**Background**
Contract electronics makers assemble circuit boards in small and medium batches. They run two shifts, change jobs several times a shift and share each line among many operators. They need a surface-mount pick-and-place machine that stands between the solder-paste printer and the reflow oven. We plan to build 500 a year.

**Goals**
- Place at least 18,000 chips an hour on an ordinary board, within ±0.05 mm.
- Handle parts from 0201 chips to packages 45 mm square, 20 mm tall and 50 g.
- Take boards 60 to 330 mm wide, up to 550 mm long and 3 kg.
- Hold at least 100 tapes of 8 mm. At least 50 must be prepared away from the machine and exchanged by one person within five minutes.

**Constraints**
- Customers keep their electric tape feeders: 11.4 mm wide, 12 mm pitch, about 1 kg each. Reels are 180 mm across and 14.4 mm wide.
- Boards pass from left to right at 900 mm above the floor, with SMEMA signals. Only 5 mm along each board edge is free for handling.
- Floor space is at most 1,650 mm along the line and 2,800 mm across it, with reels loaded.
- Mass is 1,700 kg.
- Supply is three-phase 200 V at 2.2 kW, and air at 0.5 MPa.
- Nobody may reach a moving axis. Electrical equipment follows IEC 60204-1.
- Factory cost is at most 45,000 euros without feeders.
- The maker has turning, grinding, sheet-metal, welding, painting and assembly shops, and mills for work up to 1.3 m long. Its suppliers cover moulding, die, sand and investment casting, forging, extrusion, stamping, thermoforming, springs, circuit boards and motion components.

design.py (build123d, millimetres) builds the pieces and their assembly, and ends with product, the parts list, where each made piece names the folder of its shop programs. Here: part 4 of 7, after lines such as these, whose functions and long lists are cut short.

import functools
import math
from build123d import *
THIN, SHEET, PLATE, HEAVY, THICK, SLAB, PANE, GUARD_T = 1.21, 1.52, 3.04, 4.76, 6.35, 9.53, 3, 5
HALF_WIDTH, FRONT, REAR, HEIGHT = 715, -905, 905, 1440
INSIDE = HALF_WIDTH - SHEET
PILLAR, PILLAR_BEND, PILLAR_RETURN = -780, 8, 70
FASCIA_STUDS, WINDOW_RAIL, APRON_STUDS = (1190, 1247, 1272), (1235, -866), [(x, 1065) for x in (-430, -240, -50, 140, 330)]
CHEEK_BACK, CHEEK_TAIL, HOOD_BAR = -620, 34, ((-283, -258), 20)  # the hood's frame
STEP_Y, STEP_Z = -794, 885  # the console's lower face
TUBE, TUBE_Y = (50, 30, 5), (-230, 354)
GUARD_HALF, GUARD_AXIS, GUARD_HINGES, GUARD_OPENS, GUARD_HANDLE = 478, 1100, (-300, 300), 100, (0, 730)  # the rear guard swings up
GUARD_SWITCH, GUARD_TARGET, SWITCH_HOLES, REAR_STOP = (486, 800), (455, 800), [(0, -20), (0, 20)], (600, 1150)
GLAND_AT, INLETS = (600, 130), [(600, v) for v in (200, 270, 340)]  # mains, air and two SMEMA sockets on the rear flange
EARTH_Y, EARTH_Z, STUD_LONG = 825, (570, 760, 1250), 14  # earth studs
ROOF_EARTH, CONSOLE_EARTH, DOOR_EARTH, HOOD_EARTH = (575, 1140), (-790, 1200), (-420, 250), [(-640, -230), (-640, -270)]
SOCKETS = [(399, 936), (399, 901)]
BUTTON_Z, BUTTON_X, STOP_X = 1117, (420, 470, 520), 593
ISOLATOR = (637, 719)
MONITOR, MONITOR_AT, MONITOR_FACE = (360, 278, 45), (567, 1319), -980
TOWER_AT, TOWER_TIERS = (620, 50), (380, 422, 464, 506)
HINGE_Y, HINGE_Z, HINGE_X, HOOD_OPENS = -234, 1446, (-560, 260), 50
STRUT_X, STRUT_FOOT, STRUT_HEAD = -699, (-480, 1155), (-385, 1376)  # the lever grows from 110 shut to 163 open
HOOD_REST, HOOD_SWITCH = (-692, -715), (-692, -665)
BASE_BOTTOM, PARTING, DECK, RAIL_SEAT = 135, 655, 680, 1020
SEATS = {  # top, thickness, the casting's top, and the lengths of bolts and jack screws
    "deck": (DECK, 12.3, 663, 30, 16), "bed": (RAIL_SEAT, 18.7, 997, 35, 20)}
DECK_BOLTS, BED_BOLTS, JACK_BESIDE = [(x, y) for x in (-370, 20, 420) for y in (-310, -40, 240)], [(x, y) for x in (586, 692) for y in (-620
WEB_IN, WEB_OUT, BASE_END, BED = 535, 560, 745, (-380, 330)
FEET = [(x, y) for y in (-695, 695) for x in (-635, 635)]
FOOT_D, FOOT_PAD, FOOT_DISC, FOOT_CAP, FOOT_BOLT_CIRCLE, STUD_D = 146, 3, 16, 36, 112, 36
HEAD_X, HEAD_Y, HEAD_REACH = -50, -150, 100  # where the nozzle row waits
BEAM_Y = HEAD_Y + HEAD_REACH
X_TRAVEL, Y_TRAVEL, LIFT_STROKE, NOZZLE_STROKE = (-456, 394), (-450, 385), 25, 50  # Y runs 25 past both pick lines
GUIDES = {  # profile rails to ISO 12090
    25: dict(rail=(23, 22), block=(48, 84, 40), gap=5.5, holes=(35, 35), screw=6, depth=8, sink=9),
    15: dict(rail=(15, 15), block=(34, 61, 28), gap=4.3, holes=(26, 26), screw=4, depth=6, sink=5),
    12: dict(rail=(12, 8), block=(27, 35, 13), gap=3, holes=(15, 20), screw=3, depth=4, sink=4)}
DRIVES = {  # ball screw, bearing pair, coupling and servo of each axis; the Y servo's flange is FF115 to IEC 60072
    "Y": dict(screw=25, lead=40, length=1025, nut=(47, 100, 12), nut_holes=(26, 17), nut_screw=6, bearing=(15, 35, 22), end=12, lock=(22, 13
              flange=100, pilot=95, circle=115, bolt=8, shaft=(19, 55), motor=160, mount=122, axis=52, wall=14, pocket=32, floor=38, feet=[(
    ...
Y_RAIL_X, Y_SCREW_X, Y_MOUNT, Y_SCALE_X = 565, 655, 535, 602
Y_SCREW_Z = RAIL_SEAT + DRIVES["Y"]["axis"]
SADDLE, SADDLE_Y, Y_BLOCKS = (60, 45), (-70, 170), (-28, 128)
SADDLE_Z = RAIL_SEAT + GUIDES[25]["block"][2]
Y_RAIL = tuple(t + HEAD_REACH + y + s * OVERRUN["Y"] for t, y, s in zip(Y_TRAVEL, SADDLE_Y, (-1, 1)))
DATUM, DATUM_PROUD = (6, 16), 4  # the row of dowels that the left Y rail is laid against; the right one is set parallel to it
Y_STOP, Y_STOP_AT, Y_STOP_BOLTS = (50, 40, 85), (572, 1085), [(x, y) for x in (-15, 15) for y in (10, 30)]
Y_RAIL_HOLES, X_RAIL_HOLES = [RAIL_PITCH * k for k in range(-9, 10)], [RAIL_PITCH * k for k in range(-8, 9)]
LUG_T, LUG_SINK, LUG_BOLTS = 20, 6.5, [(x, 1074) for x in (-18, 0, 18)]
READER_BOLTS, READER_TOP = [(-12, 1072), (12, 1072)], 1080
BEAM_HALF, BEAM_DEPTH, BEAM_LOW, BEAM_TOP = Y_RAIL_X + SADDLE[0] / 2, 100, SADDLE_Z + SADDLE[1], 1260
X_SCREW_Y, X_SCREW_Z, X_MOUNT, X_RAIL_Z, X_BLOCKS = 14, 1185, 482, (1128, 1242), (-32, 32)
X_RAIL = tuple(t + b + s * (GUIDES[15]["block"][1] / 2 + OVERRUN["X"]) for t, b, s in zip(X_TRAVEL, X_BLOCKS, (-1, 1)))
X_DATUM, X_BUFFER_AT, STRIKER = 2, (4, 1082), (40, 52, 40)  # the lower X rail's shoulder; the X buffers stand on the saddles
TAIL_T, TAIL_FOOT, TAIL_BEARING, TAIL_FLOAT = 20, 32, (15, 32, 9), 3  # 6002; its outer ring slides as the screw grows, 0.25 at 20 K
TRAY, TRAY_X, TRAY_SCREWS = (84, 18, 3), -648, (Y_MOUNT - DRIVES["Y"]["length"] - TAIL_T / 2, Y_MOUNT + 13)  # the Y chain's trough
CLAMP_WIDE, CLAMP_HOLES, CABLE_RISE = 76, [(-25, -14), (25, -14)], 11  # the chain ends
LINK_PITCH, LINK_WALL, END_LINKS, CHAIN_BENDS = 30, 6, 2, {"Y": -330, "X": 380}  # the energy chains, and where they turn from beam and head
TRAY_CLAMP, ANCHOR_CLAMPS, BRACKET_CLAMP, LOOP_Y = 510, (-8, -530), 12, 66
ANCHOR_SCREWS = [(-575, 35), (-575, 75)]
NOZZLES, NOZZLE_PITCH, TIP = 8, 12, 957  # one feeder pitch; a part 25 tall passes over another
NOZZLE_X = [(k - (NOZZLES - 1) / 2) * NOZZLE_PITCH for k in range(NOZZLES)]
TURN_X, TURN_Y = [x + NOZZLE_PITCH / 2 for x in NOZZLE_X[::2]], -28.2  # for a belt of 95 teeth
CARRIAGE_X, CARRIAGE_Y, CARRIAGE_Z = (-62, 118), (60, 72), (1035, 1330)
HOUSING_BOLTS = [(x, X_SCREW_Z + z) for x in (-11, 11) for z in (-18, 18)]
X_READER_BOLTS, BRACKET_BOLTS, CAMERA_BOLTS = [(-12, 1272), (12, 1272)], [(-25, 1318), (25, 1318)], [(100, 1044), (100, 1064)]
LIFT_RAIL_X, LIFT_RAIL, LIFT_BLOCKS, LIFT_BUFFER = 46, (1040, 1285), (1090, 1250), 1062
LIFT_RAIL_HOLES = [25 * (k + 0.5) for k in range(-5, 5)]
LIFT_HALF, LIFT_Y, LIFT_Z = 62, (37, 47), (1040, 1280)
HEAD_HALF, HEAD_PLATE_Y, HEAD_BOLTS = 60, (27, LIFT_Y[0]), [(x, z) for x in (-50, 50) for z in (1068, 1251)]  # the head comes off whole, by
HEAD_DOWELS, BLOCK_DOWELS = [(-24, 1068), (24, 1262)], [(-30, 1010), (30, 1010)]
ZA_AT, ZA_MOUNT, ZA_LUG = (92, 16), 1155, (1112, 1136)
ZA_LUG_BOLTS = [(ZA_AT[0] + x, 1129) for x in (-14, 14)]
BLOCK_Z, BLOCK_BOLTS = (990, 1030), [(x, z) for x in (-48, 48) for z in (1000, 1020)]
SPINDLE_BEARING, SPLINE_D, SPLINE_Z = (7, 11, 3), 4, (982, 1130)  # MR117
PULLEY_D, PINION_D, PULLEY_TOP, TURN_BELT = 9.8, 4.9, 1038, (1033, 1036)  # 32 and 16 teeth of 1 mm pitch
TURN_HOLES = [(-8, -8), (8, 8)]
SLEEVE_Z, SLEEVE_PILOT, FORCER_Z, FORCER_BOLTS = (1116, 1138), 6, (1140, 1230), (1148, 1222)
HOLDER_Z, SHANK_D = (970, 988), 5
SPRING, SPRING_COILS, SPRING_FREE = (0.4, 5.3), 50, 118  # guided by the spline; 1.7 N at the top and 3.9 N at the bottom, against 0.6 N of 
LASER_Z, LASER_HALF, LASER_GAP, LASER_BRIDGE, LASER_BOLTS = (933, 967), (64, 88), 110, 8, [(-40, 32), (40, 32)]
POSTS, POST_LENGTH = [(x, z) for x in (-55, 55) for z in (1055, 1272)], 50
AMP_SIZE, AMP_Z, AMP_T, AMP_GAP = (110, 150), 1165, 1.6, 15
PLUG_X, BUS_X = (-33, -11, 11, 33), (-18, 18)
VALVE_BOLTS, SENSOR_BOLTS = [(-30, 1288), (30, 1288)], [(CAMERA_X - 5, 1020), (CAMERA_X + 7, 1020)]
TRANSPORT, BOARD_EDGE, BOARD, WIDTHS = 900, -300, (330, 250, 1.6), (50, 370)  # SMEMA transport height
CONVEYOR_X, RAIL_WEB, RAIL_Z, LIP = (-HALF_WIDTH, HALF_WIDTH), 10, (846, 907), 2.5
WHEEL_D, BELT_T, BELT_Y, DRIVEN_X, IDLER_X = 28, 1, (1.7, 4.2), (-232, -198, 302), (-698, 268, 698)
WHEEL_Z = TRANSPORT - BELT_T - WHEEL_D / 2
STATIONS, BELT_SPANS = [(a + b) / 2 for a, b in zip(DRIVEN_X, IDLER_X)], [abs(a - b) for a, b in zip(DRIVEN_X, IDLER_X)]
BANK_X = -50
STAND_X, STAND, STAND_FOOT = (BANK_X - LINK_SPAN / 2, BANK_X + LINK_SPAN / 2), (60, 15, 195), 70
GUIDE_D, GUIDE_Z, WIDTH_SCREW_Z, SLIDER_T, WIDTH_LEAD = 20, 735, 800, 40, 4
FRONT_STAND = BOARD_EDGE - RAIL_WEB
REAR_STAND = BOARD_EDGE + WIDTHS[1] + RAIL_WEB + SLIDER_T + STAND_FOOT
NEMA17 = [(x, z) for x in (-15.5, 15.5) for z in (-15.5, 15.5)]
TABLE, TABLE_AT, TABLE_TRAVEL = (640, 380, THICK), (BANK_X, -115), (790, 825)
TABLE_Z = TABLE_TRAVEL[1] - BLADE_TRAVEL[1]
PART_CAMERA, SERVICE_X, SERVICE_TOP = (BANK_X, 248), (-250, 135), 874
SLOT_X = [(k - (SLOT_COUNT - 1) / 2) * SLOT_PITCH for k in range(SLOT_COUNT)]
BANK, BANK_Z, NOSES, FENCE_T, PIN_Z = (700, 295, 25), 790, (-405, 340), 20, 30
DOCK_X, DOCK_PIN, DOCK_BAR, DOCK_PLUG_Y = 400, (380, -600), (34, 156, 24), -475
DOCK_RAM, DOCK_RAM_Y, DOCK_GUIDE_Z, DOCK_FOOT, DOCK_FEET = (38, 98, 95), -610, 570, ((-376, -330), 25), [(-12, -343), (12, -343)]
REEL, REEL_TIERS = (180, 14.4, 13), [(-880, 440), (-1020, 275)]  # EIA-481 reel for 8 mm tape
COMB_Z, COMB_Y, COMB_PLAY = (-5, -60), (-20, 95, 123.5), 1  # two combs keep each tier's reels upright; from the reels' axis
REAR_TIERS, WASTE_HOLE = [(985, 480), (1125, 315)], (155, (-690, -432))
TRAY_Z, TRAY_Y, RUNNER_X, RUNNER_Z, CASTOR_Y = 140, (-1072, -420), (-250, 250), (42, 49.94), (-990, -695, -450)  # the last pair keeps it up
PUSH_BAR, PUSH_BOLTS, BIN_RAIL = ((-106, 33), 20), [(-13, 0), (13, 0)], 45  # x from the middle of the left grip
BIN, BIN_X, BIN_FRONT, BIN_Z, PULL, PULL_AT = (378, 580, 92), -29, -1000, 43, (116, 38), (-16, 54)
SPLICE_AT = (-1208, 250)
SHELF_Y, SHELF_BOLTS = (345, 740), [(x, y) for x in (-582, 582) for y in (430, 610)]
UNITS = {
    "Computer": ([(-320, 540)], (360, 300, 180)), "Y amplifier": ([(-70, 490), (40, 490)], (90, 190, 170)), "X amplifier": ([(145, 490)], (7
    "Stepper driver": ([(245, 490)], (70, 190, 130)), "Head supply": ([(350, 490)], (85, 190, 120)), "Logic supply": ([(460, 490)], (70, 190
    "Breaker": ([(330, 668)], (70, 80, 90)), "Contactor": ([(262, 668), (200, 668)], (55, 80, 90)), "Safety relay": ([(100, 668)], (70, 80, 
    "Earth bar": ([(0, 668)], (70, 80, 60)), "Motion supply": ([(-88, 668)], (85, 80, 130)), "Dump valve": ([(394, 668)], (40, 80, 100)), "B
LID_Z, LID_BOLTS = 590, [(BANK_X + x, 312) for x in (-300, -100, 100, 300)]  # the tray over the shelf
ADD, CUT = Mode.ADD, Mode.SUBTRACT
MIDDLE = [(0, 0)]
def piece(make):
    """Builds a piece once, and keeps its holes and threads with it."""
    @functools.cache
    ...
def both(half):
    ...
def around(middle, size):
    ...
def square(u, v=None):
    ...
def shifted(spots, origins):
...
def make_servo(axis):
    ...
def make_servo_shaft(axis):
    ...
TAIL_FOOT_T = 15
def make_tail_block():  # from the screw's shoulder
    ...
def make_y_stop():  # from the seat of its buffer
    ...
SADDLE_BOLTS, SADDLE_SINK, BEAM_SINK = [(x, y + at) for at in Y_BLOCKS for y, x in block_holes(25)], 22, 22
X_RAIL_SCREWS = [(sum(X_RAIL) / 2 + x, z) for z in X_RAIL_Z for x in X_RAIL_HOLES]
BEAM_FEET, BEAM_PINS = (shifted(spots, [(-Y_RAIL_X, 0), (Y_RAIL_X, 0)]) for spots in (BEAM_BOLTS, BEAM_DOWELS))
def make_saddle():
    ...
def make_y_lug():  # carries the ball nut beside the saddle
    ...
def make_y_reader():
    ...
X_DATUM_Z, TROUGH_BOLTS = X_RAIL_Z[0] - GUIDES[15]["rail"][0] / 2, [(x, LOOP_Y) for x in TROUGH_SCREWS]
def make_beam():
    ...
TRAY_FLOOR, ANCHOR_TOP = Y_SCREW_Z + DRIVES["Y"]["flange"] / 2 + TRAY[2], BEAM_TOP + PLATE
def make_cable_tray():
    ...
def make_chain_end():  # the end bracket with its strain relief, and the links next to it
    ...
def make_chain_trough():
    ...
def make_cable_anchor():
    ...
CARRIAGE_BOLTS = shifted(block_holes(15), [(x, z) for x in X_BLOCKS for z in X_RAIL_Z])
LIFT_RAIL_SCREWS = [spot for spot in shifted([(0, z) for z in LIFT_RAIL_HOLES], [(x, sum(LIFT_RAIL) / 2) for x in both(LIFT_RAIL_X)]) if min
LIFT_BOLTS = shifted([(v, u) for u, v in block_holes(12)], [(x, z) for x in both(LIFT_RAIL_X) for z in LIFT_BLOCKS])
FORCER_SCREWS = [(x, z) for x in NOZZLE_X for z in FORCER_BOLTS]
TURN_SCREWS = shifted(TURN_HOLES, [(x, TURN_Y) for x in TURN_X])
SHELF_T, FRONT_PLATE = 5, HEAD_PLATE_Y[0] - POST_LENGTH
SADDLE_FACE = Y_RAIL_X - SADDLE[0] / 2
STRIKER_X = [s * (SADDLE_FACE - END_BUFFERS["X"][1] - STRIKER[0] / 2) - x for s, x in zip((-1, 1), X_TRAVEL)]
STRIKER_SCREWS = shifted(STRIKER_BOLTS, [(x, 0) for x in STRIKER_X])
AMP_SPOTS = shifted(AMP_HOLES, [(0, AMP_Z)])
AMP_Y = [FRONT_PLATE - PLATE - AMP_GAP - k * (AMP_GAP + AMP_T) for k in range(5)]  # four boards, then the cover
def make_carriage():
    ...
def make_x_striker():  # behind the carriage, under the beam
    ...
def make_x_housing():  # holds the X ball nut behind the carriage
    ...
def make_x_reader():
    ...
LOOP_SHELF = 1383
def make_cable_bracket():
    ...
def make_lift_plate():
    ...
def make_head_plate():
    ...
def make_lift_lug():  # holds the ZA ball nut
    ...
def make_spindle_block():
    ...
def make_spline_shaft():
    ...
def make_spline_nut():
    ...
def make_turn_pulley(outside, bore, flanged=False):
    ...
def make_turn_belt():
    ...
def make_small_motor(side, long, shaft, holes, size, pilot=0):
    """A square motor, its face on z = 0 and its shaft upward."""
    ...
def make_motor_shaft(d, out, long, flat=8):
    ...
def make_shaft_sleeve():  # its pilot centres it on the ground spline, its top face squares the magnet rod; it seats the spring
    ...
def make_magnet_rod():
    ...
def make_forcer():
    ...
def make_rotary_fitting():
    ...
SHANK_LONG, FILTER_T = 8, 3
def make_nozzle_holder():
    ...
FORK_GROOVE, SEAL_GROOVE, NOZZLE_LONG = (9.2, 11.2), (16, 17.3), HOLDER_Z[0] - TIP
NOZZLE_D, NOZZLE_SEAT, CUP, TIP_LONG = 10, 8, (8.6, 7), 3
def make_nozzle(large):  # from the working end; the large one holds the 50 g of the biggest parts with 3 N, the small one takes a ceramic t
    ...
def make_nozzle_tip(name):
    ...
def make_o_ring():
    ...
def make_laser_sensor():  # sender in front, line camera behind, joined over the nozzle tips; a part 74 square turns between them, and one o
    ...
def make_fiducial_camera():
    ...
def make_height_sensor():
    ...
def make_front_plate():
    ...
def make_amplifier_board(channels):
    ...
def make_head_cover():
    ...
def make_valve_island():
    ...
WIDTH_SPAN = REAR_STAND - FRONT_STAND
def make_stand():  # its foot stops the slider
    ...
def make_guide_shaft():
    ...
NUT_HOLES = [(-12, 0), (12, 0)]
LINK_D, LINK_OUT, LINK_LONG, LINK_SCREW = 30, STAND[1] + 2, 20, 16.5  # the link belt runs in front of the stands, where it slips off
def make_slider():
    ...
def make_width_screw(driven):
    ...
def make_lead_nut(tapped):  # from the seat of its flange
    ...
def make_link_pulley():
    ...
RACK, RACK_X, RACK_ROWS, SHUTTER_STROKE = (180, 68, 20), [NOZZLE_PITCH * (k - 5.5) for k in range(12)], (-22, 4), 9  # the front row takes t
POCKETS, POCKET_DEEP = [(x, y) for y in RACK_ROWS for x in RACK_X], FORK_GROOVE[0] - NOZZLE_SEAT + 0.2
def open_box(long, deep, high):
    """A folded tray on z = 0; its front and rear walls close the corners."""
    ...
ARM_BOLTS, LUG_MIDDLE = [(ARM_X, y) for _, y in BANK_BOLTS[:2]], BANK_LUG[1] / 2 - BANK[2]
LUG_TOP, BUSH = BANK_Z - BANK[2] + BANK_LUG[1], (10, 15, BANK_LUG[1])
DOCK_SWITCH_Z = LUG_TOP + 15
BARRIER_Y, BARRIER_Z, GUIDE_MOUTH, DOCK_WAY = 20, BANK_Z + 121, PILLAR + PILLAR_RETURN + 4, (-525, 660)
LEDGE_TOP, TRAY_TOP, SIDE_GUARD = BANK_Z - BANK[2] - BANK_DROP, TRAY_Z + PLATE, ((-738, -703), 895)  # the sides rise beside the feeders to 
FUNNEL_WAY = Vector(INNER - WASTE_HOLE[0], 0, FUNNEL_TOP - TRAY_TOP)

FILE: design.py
@piece
def make_bin_hanger():
    half, low, home = BIN[0] / 2 + 3, BIN_Z - SHEET, BIN_FRONT + BIN[1] + SHEET
    with BuildPart() as hanger:
        folded("y", [(-half, TRAY_Z), (-half, low), (half, low), (half, TRAY_Z)], BIN_FRONT + 4, home - 10)
        prism("z", box_outline(both(half - BIN_RAIL), (BIN_FRONT - 10, home - 70), 6), low, BIN_Z, CUT)  # leaves a rail under each side of the bin
        folded("x", [(home - 10, low), (home, low), (home, low + 35)], *both(half - 20))  # stops the bin at home
    return hanger.part


@piece
def make_waste_bin():
    with BuildPart() as waste:
        open_box(*BIN)
        prism("y", box_outline(*(around(m, s - 10) for m, s in zip(PULL_AT, PULL)), 3), -BIN[1] / 2, SHEET - BIN[1] / 2, CUT)
    return waste.part


@piece
def make_bin_pull():
    wide, high = PULL
    with BuildPart() as pull:
        prism("z", box_outline(both(wide / 2), both(high / 2), 7), 0, 2)
        prism("z", box_outline(both(wide / 2 - 5.1), both(high / 2 - 5.1), 3), 0, -14)
        for side in (-1, 1):
            prism("x", [(side * (high / 2 - 5.2), -SHEET), (side * (high / 2 - 4.5), -SHEET), (side * (high / 2 - 5.2), -6)], -20, 20)
        prism("z", box_outline(both(wide / 2 - 6.6), both(high / 2 - 6.6), 2), 2, -12.5, CUT)
    return pull.part


@piece
def make_splice_arm():
    y, z = SPLICE_AT
    with BuildPart() as arm:
        prism("x", [(-1035, 150), (-1095, 150, 20), (y - 18, z - 14, 6), (y - 4, z + 18, 6), (-1100, 192, 10), (-1035, 192)], 0, -THICK)
        clear(5, "x", [SPLICE_AT], -THICK, 0)
    return arm.part


@piece
def make_splice_plate():
    with BuildPart() as plate:
        rod(186, "x", [SPLICE_AT], 0, PLATE)
        block((0, PLATE), (SPLICE_AT[0] + 10, SPLICE_AT[0] + 100), (SPLICE_AT[1] + 82, SPLICE_AT[1] + 100), CUT)
        clear(5, "x", [SPLICE_AT], 0, PLATE)
    return plate.part


# ---- Control shelf and its units
UNIT_BOLTS = [spot for spots, size in UNITS.values() for spot in shifted(unit_feet(size), spots)]
UNIT_FOOT = 4


@piece
def make_control_shelf():
    (front, back), under = SHELF_Y, BASE_BOTTOM - HEAVY
    with BuildPart() as shelf:
        folded("x", [(front, under + 35), (front, under), (back, under), (back, under + 35)], *both(WEB_IN - 10), HEAVY)
        prism("z", box_outline(both(600), (SHELF_BOLTS[0][1] - 30, SHELF_BOLTS[1][1] + 30), 6), under, BASE_BOTTOM)
        clear(8, "z", SHELF_BOLTS, under, BASE_BOTTOM)
        tap(4, "z", UNIT_BOLTS, BASE_BOTTOM, under, True)
    return shelf.part


@piece
def make_shelf_lid():  # catches the rear bank's spent tape and dropped parts, over the electrics
    edge, back = BED[1] + 3, SHELF_Y[1]
    with BuildPart() as lid:
        folded("x", [(LID_BOLTS[0][1] - 12, DECK), (edge, DECK), (edge, LID_Z), (back, LID_Z), (back, LID_Z + 40)], *around(BANK_X, BANK[0]), PLATE)
        clear(5, "z", LID_BOLTS, DECK + PLATE, DECK)
    return lid.part


@piece
def make_unit(size, bolt=4):
    """A cased unit with two feet, cooling slots and a row of plugs on top."""
    wide, deep, high = size
    with BuildPart() as unit:
        block(both(wide / 2), both(deep / 2 + 16), (0, UNIT_FOOT))
        prism("z", box_outline(both(wide / 2), both(deep / 2), 4), UNIT_FOOT, high - 10)
        prisms("y", [box_outline(both(wide / 2 - 10), around(z, 5)) for z in range(25, high - 25, 15)], deep / 2, deep / 2 - 3, CUT)
        block(both(wide / 2 - 5), both(deep / 2 - 10), (high - 10, high))
        clear(bolt, "z", unit_feet(size), UNIT_FOOT, 0)
    return unit.part


# ---- Places
COPIES = {}


def put(name, shape, places):
    """The copies of one piece; the product's lists find them by its name."""
    COPIES[name] = (shape, places if isinstance(places, list) else [places])
    return [spot * shape for spot in COPIES[name][1]]


def within(frames, places):
    return [frame * spot for frame in (frames if isinstance(frames, list) else [frames]) for spot in (places if isinstance(places, list) else [places])]


def standing(spots, z=0):
    return facing("z", spots, z, 1)


def sides(axis, spots, t):
    """Places on the left face and on the right face."""
    return facing(axis, spots, -t, -1) + facing(axis, spots, t, 1)


def drive_screws(axis):
    """The screws of one drive, in its own frame."""
    drive = DRIVES[axis]
    return dict(mount=standing(drive["feet"], -drive["floor"]), cap=facing("x", square(drive["cap"]), -drive["cap_t"], -1),
                motor=facing("x", motor_bolts(axis), drive["mount"] + drive["flange"] / 10, 1), nut=facing("x", square(*drive["nut_holes"]), -drive["nut"][2], -1))


HERE, QUARTER_TURN, HALF_TURN, TURNED_OVER, ALONG_X = Location(), Rot(0, 0, 90), Rot(0, 0, 180), Rot(0, 180, 0), Rot(0, 90, 0)
BEAM, HEAD, TROLLEY = Pos(0, BEAM_Y), Pos(HEAD_X, HEAD_Y), Pos(BANK_X, 0)
Y_DRIVES = [place((x, Y_MOUNT, Y_SCREW_Z), x=(0, 1, 0)) for x in both(Y_SCREW_X)]
X_DRIVE = place((X_MOUNT, BEAM_Y + X_SCREW_Y, X_SCREW_Z), (0, -1, 0), (1, 0, 0))
ZA_DRIVE = HEAD * place((*ZA_AT, ZA_MOUNT), (0, -1, 0), (0, 0, 1))
Y_NUTS = within(Y_DRIVES, Pos(BEAM_Y + SADDLE_Y[0] - LUG_T - Y_MOUNT, 0))
X_NUT, ZA_NUT = X_DRIVE * Pos(HEAD_X - 20 - X_MOUNT, 0), ZA_DRIVE * Pos(ZA_LUG[0] - ZA_MOUNT, 0)

TAILS = within(Y_DRIVES, Pos(-DRIVES["Y"]["length"], 0)) + [X_DRIVE * Pos(-DRIVES["X"]["length"], 0)]
GANTRY = Y_DRIVES + [X_DRIVE]
SADDLES = [Pos(x, BEAM_Y) for x in both(Y_RAIL_X)]
SPINDLES = within(HEAD, standing([(x, 0) for x in NOZZLE_X]))
TURNS = within(HEAD, standing([(x, TURN_Y) for x in TURN_X]))
SPARES = standing([(SERVICE_X[0] + x, PART_CAMERA[1] + RACK_ROWS[1]) for x in RACK_X], SERVICE_TOP + RACK[2] - POCKET_DEEP - NOZZLE_SEAT)  # four fine, four medium, four large
TIPS = within(SPINDLES, Pos(0, 0, TIP))
RAIL_FACES = [(BOARD_EDGE, 1), (BOARD_EDGE + BOARD[1], -1)]
WHEELS = [place((x, y, WHEEL_Z), (0, side, 0), (-side, 0, 0)) for y, side in RAIL_FACES for x in DRIVEN_X]  # their hub screws point up
SLIDERS = [Pos(x, BOARD_EDGE + BOARD[1] + RAIL_WEB) for x in STAND_X]
STANDS = [Pos(x, FRONT_STAND) for x in STAND_X] + [Pos(x, REAR_STAND) * HALF_TURN for x in STAND_X]
WIDTH_SCREWS = facing("y", [(x, WIDTH_SCREW_Z) for x in STAND_X], FRONT_STAND, 1)
WIDTH_NUTS = within(SLIDERS, facing("y", [(0, WIDTH_SCREW_Z)], SLIDER_T, 1))
WIDTH_BEARINGS = within(WIDTH_SCREWS, Pos(0, 0, -7)) + [WIDTH_SCREWS[0] * Pos(0, 0, WIDTH_SPAN)]
LINK_PULLEYS = facing("y", [(x, WIDTH_SCREW_Z) for x in STAND_X], FRONT_STAND - LINK_OUT, -1)
TABLE_PLACE, SERVICES = Pos(*TABLE_AT, TABLE_Z), [Pos(x, PART_CAMERA[1], DECK) for x in SERVICE_X]
SERVICE_TOPS = within(SERVICES, Pos(0, 0, SERVICE_TOP - DECK))
BANKS = [Pos(BANK_X, NOSES[0], BANK_Z), Pos(BANK_X, NOSES[1], BANK_Z) * HALF_TURN]
SLOT_PLACES = within(BANKS[0], [Pos(x, 0) for x in SLOT_X])
LUGS = within(BANKS, [Pos(0, 0, LUG_MIDDLE) * turn for turn in (TURNED_OVER, HERE)])
DOCKS = [Pos(BANK_X + x, 0) for x in both(DOCK_X)]
DOCK_BARS, DOCK_RAMS = ([dock * Pos(0, y) * turn for dock, turn in zip(DOCKS, (HALF_TURN, HERE))] for y in (DOCK_PIN[1], DOCK_RAM_Y))
DOCK_PINS = within(DOCK_BARS, Pos(DOCK_PIN[0] - DOCK_X, 0, LUG_TOP))
DOCK_CASES = [dock * facing("x", [(DOCK_PLUG_Y, DOCK_SWITCH_Z)], 0, inward)[0] * QUARTER_TURN for dock, inward in zip(DOCKS, (1, -1))]
BARRIERS = [dock * Pos(side * (DOCK_PIN[0] - DOCK_X), DOCK_PIN[1] + BARRIER_Y, LUG_TOP + DOCK_BAR[2]) * turn for dock, side, turn in zip(DOCKS, (-1, 1), (HALF_TURN, HERE))]
FUNNEL_SIDES = [TROLLEY * place((side * WASTE_HOLE[0], 0, TRAY_TOP), (-FUNNEL_WAY.Z, 0, side * FUNNEL_WAY.X), (side * FUNNEL_WAY.X, 0, FUNNEL_WAY.Z)) * Pos(0, 0, side * SHEET / 2) for side in (-1, 1)]
REEL_SPOTS = [(BANK_X + x, *REEL_TIERS[k % 2]) for k, x in enumerate(SLOT_X)]
BIN_PLACE = TROLLEY * Pos(BIN_X, BIN_FRONT + BIN[1] / 2, BIN_Z)
CASTORS = within(TROLLEY, [Pos(x, y) for x in RUNNER_X for y in CASTOR_Y])
HINGES = [Pos(x, HINGE_Y, HINGE_Z) for x in HINGE_X]
GUARD_PIVOT = REAR + GUARD_T + HINGE_Z - HEIGHT
REAR_HINGES = [place((x, GUARD_PIVOT, GUARD_AXIS), (0, 1, 0), (-1, 0, 0)) for x in GUARD_HINGES]
HOOD_STUDS = WINDOW_STUDS + facing("y", FASCIA_SPOTS[:2] + APRON_STUDS, FRONT + SHEET, 1)
RAIL_STUDS = facing("y", FASCIA_SPOTS[2:], FRONT + SHEET, 1)
STRUT_WAY = Vector(0, STRUT_HEAD[0] - STRUT_FOOT[0], STRUT_HEAD[1] - STRUT_FOOT[1]).normalized()
STRUT = place((STRUT_X, *STRUT_FOOT), STRUT_WAY, (1, 0, 0))
STRUT_PADS = facing("x", [STRUT_FOOT, STRUT_HEAD], -INSIDE, 1)
STRUT_PINS = within(STRUT_PADS, Pos(0, 0, PLATE))
SCREEN_PLACE = facing("y", [MONITOR_AT], MONITOR_FACE, -1)[0]
TOWER = Pos(*TOWER_AT, HEIGHT)
BUTTONS = facing("y", [(x, BUTTON_Z) for x in BUTTON_X], FRONT, -1)
SOCKET_PLACES = facing("y", SOCKETS, STEP_Y, -1)
STOP_PLACES, ISOLATOR_PLACE = facing("y", [(STOP_X, BUTTON_Z)], FRONT, -1) + facing("y", [REAR_STOP], REAR, 1), facing("y", [ISOLATOR], PILLAR, -1)[0]
GLAND_PLACE, *INLET_PLACES = within(TAIL.location, facing("y", [GLAND_AT] + INLETS, 0, 1))
BEHIND_PANEL = Pos(0, 0, -SHEET) * Rot(180, 0, 0)
CHAIN_ENDS = [Pos(TRAY_X, TRAY_CLAMP, TRAY_FLOOR), BEAM * Pos(TRAY_X, ANCHOR_CLAMPS[0], ANCHOR_TOP), BEAM * Pos(ANCHOR_CLAMPS[1], LOOP_Y, ANCHOR_TOP) * QUARTER_TURN,
              HEAD * Pos(BRACKET_CLAMP, HEAD_REACH + LOOP_Y, LOOP_SHELF) * QUARTER_TURN]
EARTHS = {  # each cover's earth stud, by the copy that it is welded to
    **{f"{tier} {hand} panel-1": facing("x", [(EARTH_Y, z)], side * INSIDE, -side)[0] for tier, z in zip(("Lower", "Middle"), EARTH_Z) for hand, side in (("left", -1), ("right", 1))},
    **dict(zip(("Rear wall-1", "Roof side-2", "Console wall-1"), facing("x", [(EARTH_Y, EARTH_Z[2]), ROOF_EARTH, CONSOLE_EARTH], INSIDE, -1))),
    "Rear door-1": TAIL.location * facing("y", [DOOR_EARTH], 0, -1)[0],
    "Front roof tube-1": facing("z", HOOD_EARTH, HEIGHT - SHEET - TUBE[1], -1)[0], "Hood bar-1": facing("z", HOOD_EARTH, HEIGHT - SHEET - HOOD_BAR[1], -1)[1]}


def on_rails(spots, out=0):
    """Places on the inner faces of both conveyor rails."""
    return [spot for y, side in RAIL_FACES for spot in facing("y", spots, y + side * out, side)]


def along_rails(xs):
    return [Pos(x, y) * Rot(0, 0, 90 - 90 * side) for y, side in RAIL_FACES for x in xs]


def unit_places(name):
    return standing(UNITS[name][0], BASE_BOTTOM)


def combs(tiers, turn):
    """Two for each tier; those of the second are turned over, as its reels stand one slot further on."""
    return [Pos(BANK_X, y, z + low) * turn * over for (y, z), over in zip(tiers, (HERE, TURNED_OVER)) for low in COMB_Z]


def beside(spots, half):
    """Places on the outer faces of the two docks."""
    return within(TROLLEY, sides("x", spots, half))


# ---- The product's lists
LEFT, RIGHT, FORE, AFT, DOWN, UP = [-1, 0, 0], [1, 0, 0], [0, -1, 0], [0, 1, 0], [0, 0, -1], [0, 0, 1]
POWER, SERVO, SIGNAL, SAFETY, EARTH, AIR, TAPE = "black rubber", "#e07a1f plastic", "#55595e plastic", "#e3c21c plastic", "#8fbf2a plastic", "#3f7fd0 plastic", "#cfcfcf plastic"
SPINDLE_NUMBERS, TURN_NUMBERS, BELT_NUMBERS = range(1, NOZZLES + 1), range(1, len(TURN_X) + 1), range(1, 2 * len(STATIONS) + 1)


def each(*names):
    return [f"{name}-{k + 1}" for name in names for k in range(len(COPIES[name][1]))]


def share(k, count, *names):
    """The k-th of count equal shares of each piece's copies."""
    return [copy for name in names for size in [len(each(name)) // count] for copy in each(name)[(k - 1) * size:k * size]]


def nth(k, *names):
    return [f"{name}-{k}" for name in names]


def spot_of(copy):
    name, number = copy.rsplit("-", 1)
    return COPIES[name][1][int(number) - 1]


def xyz(vector):
    return [round(v, 4) + 0 for v in Vector(vector)]


def threads_of(name):
    return [{"male": f["kind"] == "stud", "d": f["d"], "pitch": f["pitch"], "from": xyz(f["at"]), "to": xyz(Vector(f["at"]) + Vector(f["along"]) * f["depth"])}
            for f in COPIES[name][0].features if f["kind"] in ("tap", "stud")]


def made(material, finish, *names):
    return {name: {"folder": name.lower().replace(" ", "_"), "material": material, "finish": finish, **({"threads": threads_of(name)} if threads_of(name) else {})} for name in names}


def bought(title, finish, material="steel", **grams):
    """The pieces of one bought unit, each with its mass; an underscore stands for a space."""
    weights = {name.replace("_", " "): weight for name, weight in grams.items()}
    return {name: {"bought": title, "finish": finish, "material": material, "grams": weight, **({"threads": threads_of(name)} if threads_of(name) else {})} for name, weight in weights.items()}


def fit(copies, way, travel):
    return {"put": copies, "from": way, "travel": travel}


def steer(copies, *moves):
    return {"put": copies, "path": [list(move) for move in moves]}


def drive_in(copies):
    """Steps for screws and nuts, each along its own axis."""
    ways = {}
    for copy in copies:
        length = COPIES[copy.rsplit("-", 1)[0]][0].bounding_box().size.Z
        ways.setdefault((tuple(xyz(Plane(spot_of(copy)).z_dir)), math.ceil(length) + 2), []).append(copy)
    return [fit(names, list(way), travel) for (way, travel), names in ways.items()]


def group(name, first, *steps):
    return {"group": name, "steps": [{"put": first}, *steps]}


def pairs(how, these, those):
    count = max(len(these), len(those))
    return [[these[k * len(these) // count], those[k * len(those) // count], how] for k in range(count)]


def joint(name, kind, on, moves, at, axis, **more):
    return {"name": name, "type": kind, "on": on, "moves": moves, "at": xyz(at), "axis": axis, **more}


def rotor(name, on, copy, axis):
    return joint(name, "hinge", on, name, spot_of(copy).position, axis)


def screw_couple(follows, slide, lead, screw, nut):
    return {"follows": follows, "drive": slide, "ratio": -360 / lead, "between": [screw, nut], "unit": True}


def cable(d, finish, *runs):
    """A cable through runs of (body, corners); it bends to four diameters at each corner, or to a fourth number."""
    spots = [(body, Vector(corner[:3]), (*corner, 4 * d)[3]) for body, corners in runs for corner in corners]
    legs = [b[1] - a[1] for a, b in zip(spots, spots[1:])]
    through = [[spots[0][0], xyz(spots[0][1]), xyz(legs[0].normalized())]]
    for (body, here, radius), before, after in zip(spots[1:], legs, legs[1:]):
        back = min(radius * math.tan(math.radians(before.get_angle(after)) / 2), 0.49 * before.length, 0.49 * after.length)
        through += [[body, xyz(here + leg.normalized() * step), xyz(leg.normalized())] for leg, step in ((before, -back), (after, back))[back < 0.5:]]
    return {"d": d, "finish": finish, "through": through + [[spots[-1][0], xyz(spots[-1][1]), xyz(legs[-1].normalized())]]}


def socket(name, level, dx=0, dy=0, k=0):
    """A plug on top of a unit on the shelf, and the corner over it."""
    x, y = UNITS[name][0][k]
    return [(x + dx, y + dy, z) for z in (BASE_BOTTOM + UNITS[name][1][2], level)]


def jumper(d, finish, level, *ends):
    """A cable between two units on the shelf; each end is (name, dx, dy, copy)."""
    start, end = (socket(name, level, *more) for name, *more in ends)
    return cable(d, finish, ("frame", start + end[::-1]))


def on_head(*corners):
    return [(HEAD_X + x, HEAD_Y + y, z) for x, y, z in corners]


def over_deck(start, x, z, y):
    """From a plug on the shelf up to the deck, and forward along a support to y."""
    return [*start, (x, start[-1][1], start[-1][2]), (x, start[-1][1], z), (x, y, z)]


LANES = {"left reader": 4, "right reader": 4, "X motor": 9, "vacuum": 8, "head power": 8, "head bus": 6, "air": 4, "camera": 7, "X reader": 4}
TRAY_RUN, LOOP_LOW, LOOP_TOP, OFF_BRACKET = TRAY_FLOOR + CABLE_RISE, ANCHOR_TOP + CABLE_RISE, LOOP_SHELF + CABLE_RISE, 1378
CHAIN_SIDE, LINKS_END, BEAM_VOID = (CLAMP_WIDE - LINK_WALL) / 2 - 0.3, 24 + END_LINKS * LINK_PITCH, 1244


def lane_of(name):
    """How far a cable lies from the middle of the chain; they are 1 apart."""
    before = list(LANES.values())[:list(LANES).index(name)]
    return sum(before) + len(before) + (LANES[name] - sum(LANES.values()) - len(LANES) + 1) / 2


def lane_y(name):
    return BEAM_Y + LOOP_Y - lane_of(name)


def y_bend(x):
    return [(x, BEAM_Y + CHAIN_BENDS["Y"], z, (LOOP_LOW - TRAY_RUN) / 2) for z in (TRAY_RUN, LOOP_LOW)]


def x_bend(y):
    return [(HEAD_X + CHAIN_BENDS["X"], y, z, (LOOP_TOP - LOOP_LOW) / 2) for z in (LOOP_LOW, LOOP_TOP)]


def to_beam(name, start, *more):
    """From the shelf to the tray, and through the Y chain."""
    x, riser, high = TRAY_X + lane_of(name), 660 - lane_of(name), TRAY_RUN + 45
    rise = [*start, (start[-1][0], riser, start[-1][2]), (-500, riser, start[-1][2]), (-500, riser, high), (x, riser, high), (x, 560, TRAY_RUN), (x, TRAY_CLAMP - LINKS_END, TRAY_RUN)]
    return [("frame", rise), ("beam", [*y_bend(x), *more])]


def beam_cable(name, finish, start, *more):
    """On from the Y chain, round the back of its anchor."""
    x = TRAY_X + lane_of(name)
    return cable(LANES[name], finish, *to_beam(name, start, (x, BEAM_Y + 140, LOOP_LOW), (x, BEAM_Y + 140, 1200), *more))


def through_beam(name, y, x):
    """Through the beam's upper hollow, y behind its face, to x."""
    return [(u, BEAM_Y + y, BEAM_VOID) for u in (TRAY_X + lane_of(name), x)]


def head_cable(name, finish, start, y, body, *more):
    """On from the Y chain through the X chain, forward over the carriage's bracket to y, and on to a body of the head."""
    x, lane = HEAD_X + lane_of(name) - 56, lane_y(name)
    loop = [*x_bend(lane), (x, lane, LOOP_TOP), (x, HEAD_Y + 115, LOOP_TOP), (x, HEAD_Y + y, OFF_BRACKET if y < CARRIAGE_Y[0] else LOOP_TOP)]
    return cable(LANES[name], finish, *to_beam(name, start, (TRAY_X + lane_of(name), lane, LOOP_LOW), (ANCHOR_CLAMPS[1] + LINKS_END, lane, LOOP_LOW)), ("carriage", loop), (body, on_head(*more)))


def to_reader(side, y):
    """Down beside the beam's end, y behind its face, to a Y reader."""
    return [(side * Y_SCALE_X, BEAM_Y + v, z) for v, z in ((y, 1100), (0, 1100), (0, READER_TOP))]


def into(spot, *heights):
    """Points on the axis of a fitting or stud."""
    return [tuple((spot * Pos(0, 0, z)).position) for z in heights]


def earth_of(*copies):
    return [f"Earth stud-{list(EARTHS).index(copy) + 1}" for copy in copies]


def earth_wire(k, copy, over, *corners):
    """From terminal k of the earth bar, level to a spot, and on to a cover's stud."""
    plug, (x, y, z) = socket("Earth bar", 525 + 4 * k, 7 * k - 25, 10)
    return cable(3, EARTH, ("frame", [plug, (x, y, z), (x, over[1], z), (*over, z), *corners, *into(EARTHS[copy], STUD_LONG + 25, STUD_LONG)]))


def amplifier_plug(board, k):
    """Plug k along the lower edge of an amplifier, and the corner under it."""
    return [(PLUG_X[k], AMP_Y[board] - AMP_T - 3, AMP_Z - AMP_SIZE[1] / 2 - drop) for drop in (0, 14 + 5 * k)]


if __name__ == "__main__":
    cap, button = make_cap_screw, make_button_screw
    y_screws, x_screws, za_screws = (drive_screws(axis) for axis in ("Y", "X", "ZA"))
    gantry_bearing, lift_bearing = DRIVES["Y"]["bearing"], DRIVES["ZA"]["bearing"]
    spindle_bearings = within(SPINDLES, Pos(0, 0, BLOCK_Z[0])) + within(SPINDLES, Pos(0, 0, BLOCK_Z[1] - SPINDLE_BEARING[2]))
    idlers, rack = on_rails([(x, WHEEL_Z) for x in IDLER_X]), SERVICE_TOPS[0]
    assembly = Compound(children=[
        *put("Base", make_base(), HERE),  # Base
        *put("Deck plate", make_seat(0), HERE),  # Deck plate
        *put("Left bed", make_seat(-1), HERE),  # Left bed
        *put("Right bed", make_seat(1), HERE),  # Right bed
        *put("Deck grout", make_grout(0), HERE),  # Deck grout
        *put("Left grout", make_grout(-1), HERE),  # Left grout
        *put("Right grout", make_grout(1), HERE),  # Right grout
        *put("Deck bolt", make_sunk_screw(8, SEATS["deck"][3]), standing(DECK_BOLTS, DECK)),  # Deck bolt
        *put("Deck jack", make_set_screw(8, SEATS["deck"][4]), standing(seat_jacks(0), CAST_DECK + SEATS["deck"][4])),  # Deck jack
        *put("Bed bolt", make_sunk_screw(8, SEATS["bed"][3]), standing(seat_bolts(-1) + seat_bolts(1), RAIL_SEAT)),  # Bed bolt
        *put("Bed jack", make_set_screw(8, SEATS["bed"][4]), standing(seat_jacks(-1) + seat_jacks(1), CAST_TOP + SEATS["bed"][4])),  # Bed jack
        *put("Datum dowel", make_dowel(*DATUM), standing(DATUM_PINS, RAIL_SEAT + DATUM_PROUD - DATUM[1])),  # Datum dowel
        *put("Foot disc", make_foot_disc(), standing(FEET)),  # Foot disc
        *put("Foot pad", make_ring(40, FOOT_D - 4, FOOT_PAD), standing(FEET)),  # Foot pad
        *put("Foot cap", make_foot_cap(), standing(FEET)),  # Foot cap
        *put("Foot stud", make_foot_stud(), standing(FEET)),  # Foot stud
        *put("Foot screw", cap(6, 16), standing(shifted(FOOT_BOLTS, FEET), FOOT_DISC + FOOT_FLANGE)),  # Foot screw
        *put("Foot nut", make_nut("ISO4035", 24, 36, 12), standing(FEET, BASE_BOTTOM - 12)),  # Foot nut

        *put("Y rail", make_rail(25, Y_RAIL[1] - Y_RAIL[0], tuple(Y_RAIL_HOLES)), [place((x, sum(Y_RAIL) / 2, RAIL_SEAT), x=(0, 1, 0)) for x in both(Y_RAIL_X)]),  # Y rail
        *put("Y block", make_guide_block(25), within(SADDLES, [place((0, y, RAIL_SEAT), x=(0, 1, 0)) for y in Y_BLOCKS])),  # Y block
        *put("Y rail screw", cap(6, 25), standing(Y_RAIL_SCREWS, RAIL_SEAT + GUIDES[25]["rail"][1] - GUIDES[25]["sink"])),  # Y rail screw
        *put("Y scale", make_scale(920), [place((x, sum(Y_TRAVEL) / 2 + HEAD_REACH, RAIL_SEAT), x=(0, 1, 0)) for x in both(Y_SCALE_X)]),  # Y scale
        *put("Y stop", make_y_stop(), [Pos(x, y) * (HALF_TURN if end < 0 else HERE) for x, y, end in Y_STOPS]),  # Y stop
        *put("Y stop screw", cap(8, 100), standing(Y_STOP_SCREWS, RAIL_SEAT + Y_STOP[2])),  # Y stop screw
        *put("Y buffer", make_end_buffer("Y"), [facing("y", [(x, Y_STOP_AT[1])], y, -end)[0] for x, y, end in Y_STOPS]),  # Y buffer
        *put("Buffer", make_buffer(), buffers := standing([HOOD_REST], RAIL_SEAT) + within(HEAD, facing("y", [(0, LIFT_BUFFER)], CARRIAGE_Y[0], -1))),  # Buffer
        *put("Buffer screw", cap(6, 22), within(buffers, Pos(0, 0, 12))),  # Buffer screw
        *put("Y mount", make_motor_mount("Y"), Y_DRIVES),  # Y mount
        *put("Y mount screw", cap(8, 30), within(Y_DRIVES, y_screws["mount"])),  # Y mount screw
        *put("Thrust bearing outer", make_outer_ring(*gantry_bearing), within(GANTRY, ALONG_X)),  # Thrust bearing outer
        *put("Thrust bearing inner", make_inner_ring(*gantry_bearing), within(GANTRY, ALONG_X)),  # Thrust bearing inner
        *put("Bearing cap", make_bearing_cap("Y"), GANTRY),  # Bearing cap
        *put("Bearing cap screw", cap(4, 12), within(GANTRY, y_screws["cap"])),  # Bearing cap screw
        *put("Lock nut", make_lock_nut("Y"), GANTRY),  # Lock nut
        *put("Coupling", make_coupling("Y"), GANTRY),  # Coupling
        *put("Y ball screw", make_ball_screw("Y"), Y_DRIVES),  # Y ball screw
        *put("Y ball nut", make_ball_nut("Y"), Y_NUTS),  # Y ball nut
        *put("Y nut screw", cap(6, 25), within(Y_NUTS, y_screws["nut"])),  # Y nut screw
        *put("Y motor", make_servo("Y"), Y_DRIVES),  # Y motor
        *put("Y rotor", make_servo_shaft("Y"), Y_DRIVES),  # Y rotor
        *put("Y motor screw", cap(8, 25), within(Y_DRIVES, y_screws["motor"])),  # Y motor screw
        *put("Tail block", make_tail_block(), TAILS),  # Tail block
        *put("Tail bearing outer", make_outer_ring(*TAIL_BEARING), within(TAILS, facing("x", MIDDLE, 0, -1))),  # Tail bearing outer
        *put("Tail bearing inner", make_inner_ring(*TAIL_BEARING), within(TAILS, facing("x", MIDDLE, 0, -1))),  # Tail bearing inner
        *put("Tail block screw", cap(6, 25), within(TAILS, standing([(-TAIL_T / 2, y) for y in both(TAIL_FOOT)], TAIL_FOOT_T - DRIVES["Y"]["axis"]))),  # Tail block screw
        *put("Cable tray", make_cable_tray(), HERE),  # Cable tray
        *put("Tray screw", button(4, 10), standing([(-Y_SCREW_X, y) for y in TRAY_SCREWS], TRAY_FLOOR)),  # Tray screw
        *put("Chain end", make_chain_end(), CHAIN_ENDS),  # Chain end
        *put("Chain end screw", cap(3, 6), within(CHAIN_ENDS, standing(CLAMP_HOLES, 3))),  # Chain end screw

        *put("Saddle", make_saddle(), SADDLES),  # Saddle
        *put("Saddle screw", cap(6, 30), within(SADDLES, standing(SADDLE_BOLTS, BEAM_LOW - SADDLE_SINK))),  # Saddle screw
        *put("Y lug", make_y_lug(), [saddle * Pos(0, SADDLE_Y[0] - LUG_T / 2) * turn for saddle, turn in zip(SADDLES, (HALF_TURN, HERE))]),  # Y lug
        *put("Y lug screw", cap(6, 25), within(SADDLES, facing("y", LUG_BOLTS, SADDLE_Y[0] - LUG_T + LUG_SINK, -1))),  # Y lug screw
        *put("Y reader", make_y_reader(), readers := [saddle * turn * Pos(SADDLE[0] / 2, 0) for saddle, turn in zip(SADDLES, (HALF_TURN, HERE))]),  # Y reader
        *put("Y reader screw", cap(3, 18), within(readers, facing("x", READER_BOLTS, 14, 1))),  # Y reader screw
        *put("Beam", make_beam(), BEAM),  # Beam
        *put("Beam screw", cap(8, 35), within(BEAM, facing("z", BEAM_FEET, SADDLE_Z + BEAM_SINK, -1))),  # Beam screw
        *put("Beam dowel", make_dowel(6, 20), within(BEAM, standing(BEAM_PINS, BEAM_LOW - 10))),  # Beam dowel
        *put("X buffer", make_end_buffer("X"), within(BEAM, [facing("x", [X_BUFFER_AT], side * SADDLE_FACE, -side)[0] for side in (-1, 1)])),  # X buffer
        *put("Chain trough", make_chain_trough(), BEAM),  # Chain trough
        *put("Trough screw", button(4, 10), within(BEAM, standing(TROUGH_BOLTS, BEAM_TOP + TRAY[2]))),  # Trough screw
        *put("Cable anchor", make_cable_anchor(), BEAM),  # Cable anchor
        *put("Anchor screw", button(4, 10), within(BEAM, standing(ANCHOR_SCREWS, ANCHOR_TOP))),  # Anchor screw
        *put("X rail", make_rail(15, X_RAIL[1] - X_RAIL[0], tuple(X_RAIL_HOLES)), facing("y", [(sum(X_RAIL) / 2, z) for z in X_RAIL_Z], BEAM_Y, -1)),  # X rail
        *put("X block", make_guide_block(15), facing("y", [(HEAD_X + x, z) for z in X_RAIL_Z for x in X_BLOCKS], BEAM_Y, -1)),  # X block
        *put("X rail screw", cap(4, 16), facing("y", X_RAIL_SCREWS, BEAM_Y - GUIDES[15]["rail"][1] + GUIDES[15]["sink"], -1)),  # X rail screw
        *put("X scale", make_scale(930), Pos(sum(X_TRAVEL) / 2, BEAM_Y + 12, BEAM_TOP)),  # X scale
        *put("X mount", make_motor_mount("X"), X_DRIVE),  # X mount
        *put("X mount screw", cap(6, 30), within(X_DRIVE, x_screws["mount"])),  # X mount screw
        *put("X ball screw", make_ball_screw("X"), X_DRIVE),  # X ball screw
        *put("X ball nut", make_ball_nut("X"), X_NUT),  # X ball nut
        *put("X nut screw", cap(5, 20), within(X_NUT, x_screws["nut"])),  # X nut screw
        *put("X motor", make_servo("X"), X_DRIVE),  # X motor
        *put("X rotor", make_servo_shaft("X"), X_DRIVE),  # X rotor
        *put("X motor screw", cap(6, 18), within(X_DRIVE, x_screws["motor"])),  # X motor screw

        *put("Carriage", make_carriage(), HEAD),  # Carriage
        *put("Carriage screw", cap(4, 12), within(HEAD, facing("y", CARRIAGE_BOLTS, CARRIAGE_Y[0] + 4.5, -1))),  # Carriage screw
        *put("X striker", make_x_striker(), within(HEAD, [Pos(x, 0) for x in STRIKER_X])),  # X striker
        *put("Striker screw", cap(6, 60), within(HEAD, facing("y", STRIKER_SCREWS, CARRIAGE_Y[1] + STRIKER[1], 1))),  # Striker screw
        *put("X nut housing", make_x_housing(), HEAD),  # X nut housing
        *put("Housing screw", cap(5, 16), within(HEAD, facing("y", HOUSING_BOLTS, CARRIAGE_Y[0] + 5.5, -1))),  # Housing screw
        *put("X reader", make_x_reader(), HEAD),  # X reader
        *put("X reader screw", cap(3, 14), within(HEAD, facing("y", X_READER_BOLTS, CARRIAGE_Y[0] + 3.5, -1))),  # X reader screw
        *put("Cable bracket", make_cable_bracket(), HEAD),  # Cable bracket
        *put("Bracket screw", cap(4, 12), within(HEAD, facing("y", BRACKET_BOLTS, CARRIAGE_Y[1] + PLATE, 1))),  # Bracket screw
        *put("Fiducial camera", make_fiducial_camera(), HEAD),  # Fiducial camera
        *put("Fiducial camera screw", cap(4, 30), within(HEAD, facing("y", CAMERA_BOLTS, CARRIAGE_Y[0] - 20, -1))),  # Fiducial camera screw
        *put("Height sensor", make_height_sensor(), HEAD),  # Height sensor
        *put("Height sensor screw", cap(3, 25), within(HEAD, facing("y", SENSOR_BOLTS, -33, -1))),  # Height sensor screw
        *put("ZA rail", make_rail(12, LIFT_RAIL[1] - LIFT_RAIL[0], tuple(LIFT_RAIL_HOLES)), [HEAD * place((x, CARRIAGE_Y[0], sum(LIFT_RAIL) / 2), (0, -1, 0), (0, 0, 1)) for x in both(LIFT_RAIL_X)]),  # ZA rail

        *put("ZA block", make_guide_block(12), [HEAD * place((x, CARRIAGE_Y[0], z), (0, -1, 0), (0, 0, 1)) for x in both(LIFT_RAIL_X) for z in LIFT_BLOCKS]),  # ZA block
        *put("ZA rail screw", cap(3, 10), within(HEAD, facing("y", LIFT_RAIL_SCREWS, CARRIAGE_Y[0] - 4, -1))),  # ZA rail screw
        *put("ZA mount", make_motor_mount("ZA"), ZA_DRIVE),  # ZA mount
        *put("ZA mount screw", cap(4, 35), within(ZA_DRIVE, za_screws["mount"])),  # ZA mount screw
        *put("ZA bearing outer", make_outer_ring(*lift_bearing), ZA_DRIVE * ALONG_X),  # ZA bearing outer
        *put("ZA bearing inner", make_inner_ring(*lift_bearing), ZA_DRIVE * ALONG_X),  # ZA bearing inner
        *put("ZA bearing cap", make_bearing_cap("ZA"), ZA_DRIVE),  # ZA bearing cap
        *put("ZA cap screw", cap(3, 8), within(ZA_DRIVE, za_screws["cap"])),  # ZA cap screw
        *put("ZA lock nut", make_lock_nut("ZA"), ZA_DRIVE),  # ZA lock nut
        *put("ZA coupling", make_coupling("ZA"), ZA_DRIVE),  # ZA coupling
        *put("ZA ball screw", make_ball_screw("ZA"), ZA_DRIVE),  # ZA ball screw
        *put("ZA ball nut", make_ball_nut("ZA"), ZA_NUT),  # ZA ball nut
        *put("ZA nut screw", cap(3, 10), within(ZA_NUT, za_screws["nut"])),  # ZA nut screw
        *put("ZA motor", make_servo("ZA"), ZA_DRIVE),  # ZA motor
        *put("ZA rotor", make_servo_shaft("ZA"), ZA_DRIVE),  # ZA rotor
        *put("ZA motor screw", cap(4, 10), within(ZA_DRIVE, za_screws["motor"])),  # ZA motor screw

        *put("Lift plate", make_lift_plate(), HEAD),  # Lift plate
        *put("Lift plate screw", cap(3, 10), within(HEAD, facing("y", LIFT_BOLTS, LIFT_Y[0] + 3.5, -1))),  # Lift plate screw
        *put("Lift lug", make_lift_lug(), HEAD),  # Lift lug
        *put("Lift lug screw", cap(4, 45), within(HEAD, facing("y", ZA_LUG_BOLTS, ZA_AT[1] - 14, -1))),  # Lift lug screw
        *put("Head dowel", make_dowel(4, 16), within(HEAD, facing("y", HEAD_DOWELS, LIFT_Y[1], -1) + facing("y", BLOCK_DOWELS, HEAD_PLATE_Y[1], -1))),  # Head dowel
        *put("Head plate", make_head_plate(), HEAD),  # Head plate
        *put("Head screw", cap(4, 18), within(HEAD, facing("y", HEAD_BOLTS, HEAD_PLATE_Y[0], -1))),  # Head screw
        *put("Spindle block", make_spindle_block(), HEAD),  # Spindle block
        *put("Spindle block screw", cap(4, 20), within(HEAD, facing("y", BLOCK_BOLTS, HEAD_PLATE_Y[1], 1))),  # Spindle block screw
        *put("Spindle bearing outer", make_outer_ring(*SPINDLE_BEARING), spindle_bearings),  # Spindle bearing outer
        *put("Spindle bearing inner", make_inner_ring(*SPINDLE_BEARING), spindle_bearings),  # Spindle bearing inner
        *put("Spline nut", make_spline_nut(), SPINDLES),  # Spline nut
        *put("Spline shaft", make_spline_shaft(), SPINDLES),  # Spline shaft
        *put("Spindle pulley", make_turn_pulley(PULLEY_D, SPINDLE_BEARING[0]), SPINDLES),  # Spindle pulley
        *put("Return spring", make_ring(SPRING[1] - 2 * SPRING[0], SPRING[1], SLEEVE_Z[0] - PULLEY_TOP), within(SPINDLES, Pos(0, 0, PULLEY_TOP))),  # Return spring
        *put("Shaft sleeve", make_shaft_sleeve(), SPINDLES),  # Shaft sleeve
        *put("Z motor", make_forcer(), SPINDLES),  # Z motor
        *put("Z magnet rod", make_magnet_rod(), SPINDLES),  # Z magnet rod
        *put("Z motor screw", cap(3, 12), within(HEAD, facing("y", FORCER_SCREWS, HEAD_PLATE_Y[1] - 3.5, 1))),  # Z motor screw
        *put("Rotary fitting", make_rotary_fitting(), SPINDLES),  # Rotary fitting
        *put("Nozzle holder", make_nozzle_holder(), SPINDLES),  # Nozzle holder
        *put("Dust filter", make_ring(1, SHANK_D + 0.02, FILTER_T), within(SPINDLES, Pos(0, 0, HOLDER_Z[0] + SHANK_LONG))),  # Dust filter
        *put("Nozzle", make_nozzle(False), TIPS + SPARES[:8]),  # Nozzle
        *put("Large nozzle", make_nozzle(True), SPARES[8:]),  # Large nozzle
        *put("Chip tip", make_nozzle_tip("Chip tip"), TIPS),  # Chip tip
        *put("Fine tip", make_nozzle_tip("Fine tip"), SPARES[:4]),  # Fine tip
        *put("Medium tip", make_nozzle_tip("Medium tip"), SPARES[4:8]),  # Medium tip
        *put("Nozzle ring", make_o_ring(), within(TIPS + SPARES, Pos(0, 0, sum(SEAL_GROOVE) / 2))),  # Nozzle ring
        *put("T motor", make_small_motor(20, 55, 3, tuple(TURN_HOLES), 2), within(TURNS, Pos(0, 0, BLOCK_Z[1] - SHELF_T))),  # T motor
        *put("T rotor", make_motor_shaft(3, 13, 55), within(TURNS, Pos(0, 0, BLOCK_Z[1] - SHELF_T))),  # T rotor
        *put("T motor screw", cap(2, 8), within(HEAD, standing(TURN_SCREWS, BLOCK_Z[1]))),  # T motor screw
        *put("T pulley", make_turn_pulley(PINION_D, 3, True), TURNS),  # T pulley
        *put("T belt", make_turn_belt(), within(TURNS, Pos(0, -TURN_Y))),  # T belt
        *put("Laser sensor", make_laser_sensor(), HEAD),  # Laser sensor
        *put("Laser screw", cap(4, 14), within(HEAD, facing("z", LASER_BOLTS, LASER_Z[1] - LASER_BRIDGE + 4.5, -1))),  # Laser screw
        *put("Head post", make_spacer(4, 7, POST_LENGTH), within(HEAD, facing("y", POSTS, HEAD_PLATE_Y[0], -1))),  # Head post
        *put("Front plate", make_front_plate(), HEAD),  # Front plate
        *put("Front plate screw", button(4, 10), within(HEAD, facing("y", POSTS, FRONT_PLATE - PLATE, -1))),  # Front plate screw
        *put("Valve island", make_valve_island(), HEAD),  # Valve island
        *put("Valve island screw", cap(3, 30), within(HEAD, facing("y", VALVE_BOLTS, FRONT_PLATE - PLATE - 24, -1))),  # Valve island screw
        *put("Board spacer", make_spacer(3, 5.5, AMP_GAP), within(HEAD, [spot for y in AMP_Y for spot in facing("y", AMP_SPOTS, y + AMP_GAP, -1)])),  # Board spacer
        *put("Z amplifier", make_amplifier_board(3), within(HEAD, [facing("y", [(0, AMP_Z)], y, -1)[0] for y in AMP_Y[:3]])),  # Z amplifier
        *put("T amplifier", make_amplifier_board(4), within(HEAD, facing("y", [(0, AMP_Z)], AMP_Y[3], -1))),  # T amplifier
        *put("Head cover", make_head_cover(), HEAD),  # Head cover
        *put("Head cover screw", cap(3, 8), within(HEAD, facing("y", AMP_SPOTS, AMP_Y[4] - SHEET, -1))),  # Head cover screw

        *put("Stand", make_stand(), STANDS),  # Stand
        *put("Stand screw", cap(8, 25), standing(DECK_STAND_BOLTS, DECK + STAND[1])),  # Stand screw
        *put("Guide shaft", make_guide_shaft(), facing("y", [(x, GUIDE_Z) for x in STAND_X], FRONT_STAND, 1)),  # Guide shaft
        *put("Guide set screw", make_set_screw(5, 20), within(STANDS, facing("x", [(-STAND[1] / 2, GUIDE_Z)], GUIDE_D / 2 + 19.99, 1))),  # Guide set screw
        *put("Slider", make_slider(), SLIDERS),  # Slider
        *put("Slider bush", make_ring(GUIDE_D + 0.03, 32.02, SLIDER_T), within(SLIDERS, facing("y", [(0, GUIDE_Z)], 0, 1))),  # Slider bush
        *put("Width screw", make_width_screw(False), WIDTH_SCREWS[0]),  # Width screw
        *put("Width nut", make_lead_nut(False), WIDTH_NUTS[0]),  # Width nut
        *put("Width motor screw", make_width_screw(True), WIDTH_SCREWS[1]),  # Width motor screw
        *put("Width motor nut", make_lead_nut(False), WIDTH_NUTS[1]),  # Width motor nut
        *put("Width motor", make_small_motor(42, 48, 10, tuple(NEMA17), 3, 22), facing("y", [(STAND_X[1], WIDTH_SCREW_Z)], REAR_STAND + STAND[1], -1)),  # Width motor
        *put("Width motor bolt", cap(3, 20), facing("y", shifted(NEMA17, [(STAND_X[1], WIDTH_SCREW_Z)]), REAR_STAND, -1)),  # Width motor bolt
        *put("Width nut bolt", cap(4, 14), within(WIDTH_NUTS, standing(NUT_HOLES, 6))),  # Width nut bolt
        *put("Width bearing outer", make_outer_ring(8, 22, 7), WIDTH_BEARINGS),  # Width bearing outer
        *put("Width bearing inner", make_inner_ring(8, 22, 7), WIDTH_BEARINGS),  # Width bearing inner
        *put("Link pulley", make_link_pulley(), LINK_PULLEYS),  # Link pulley
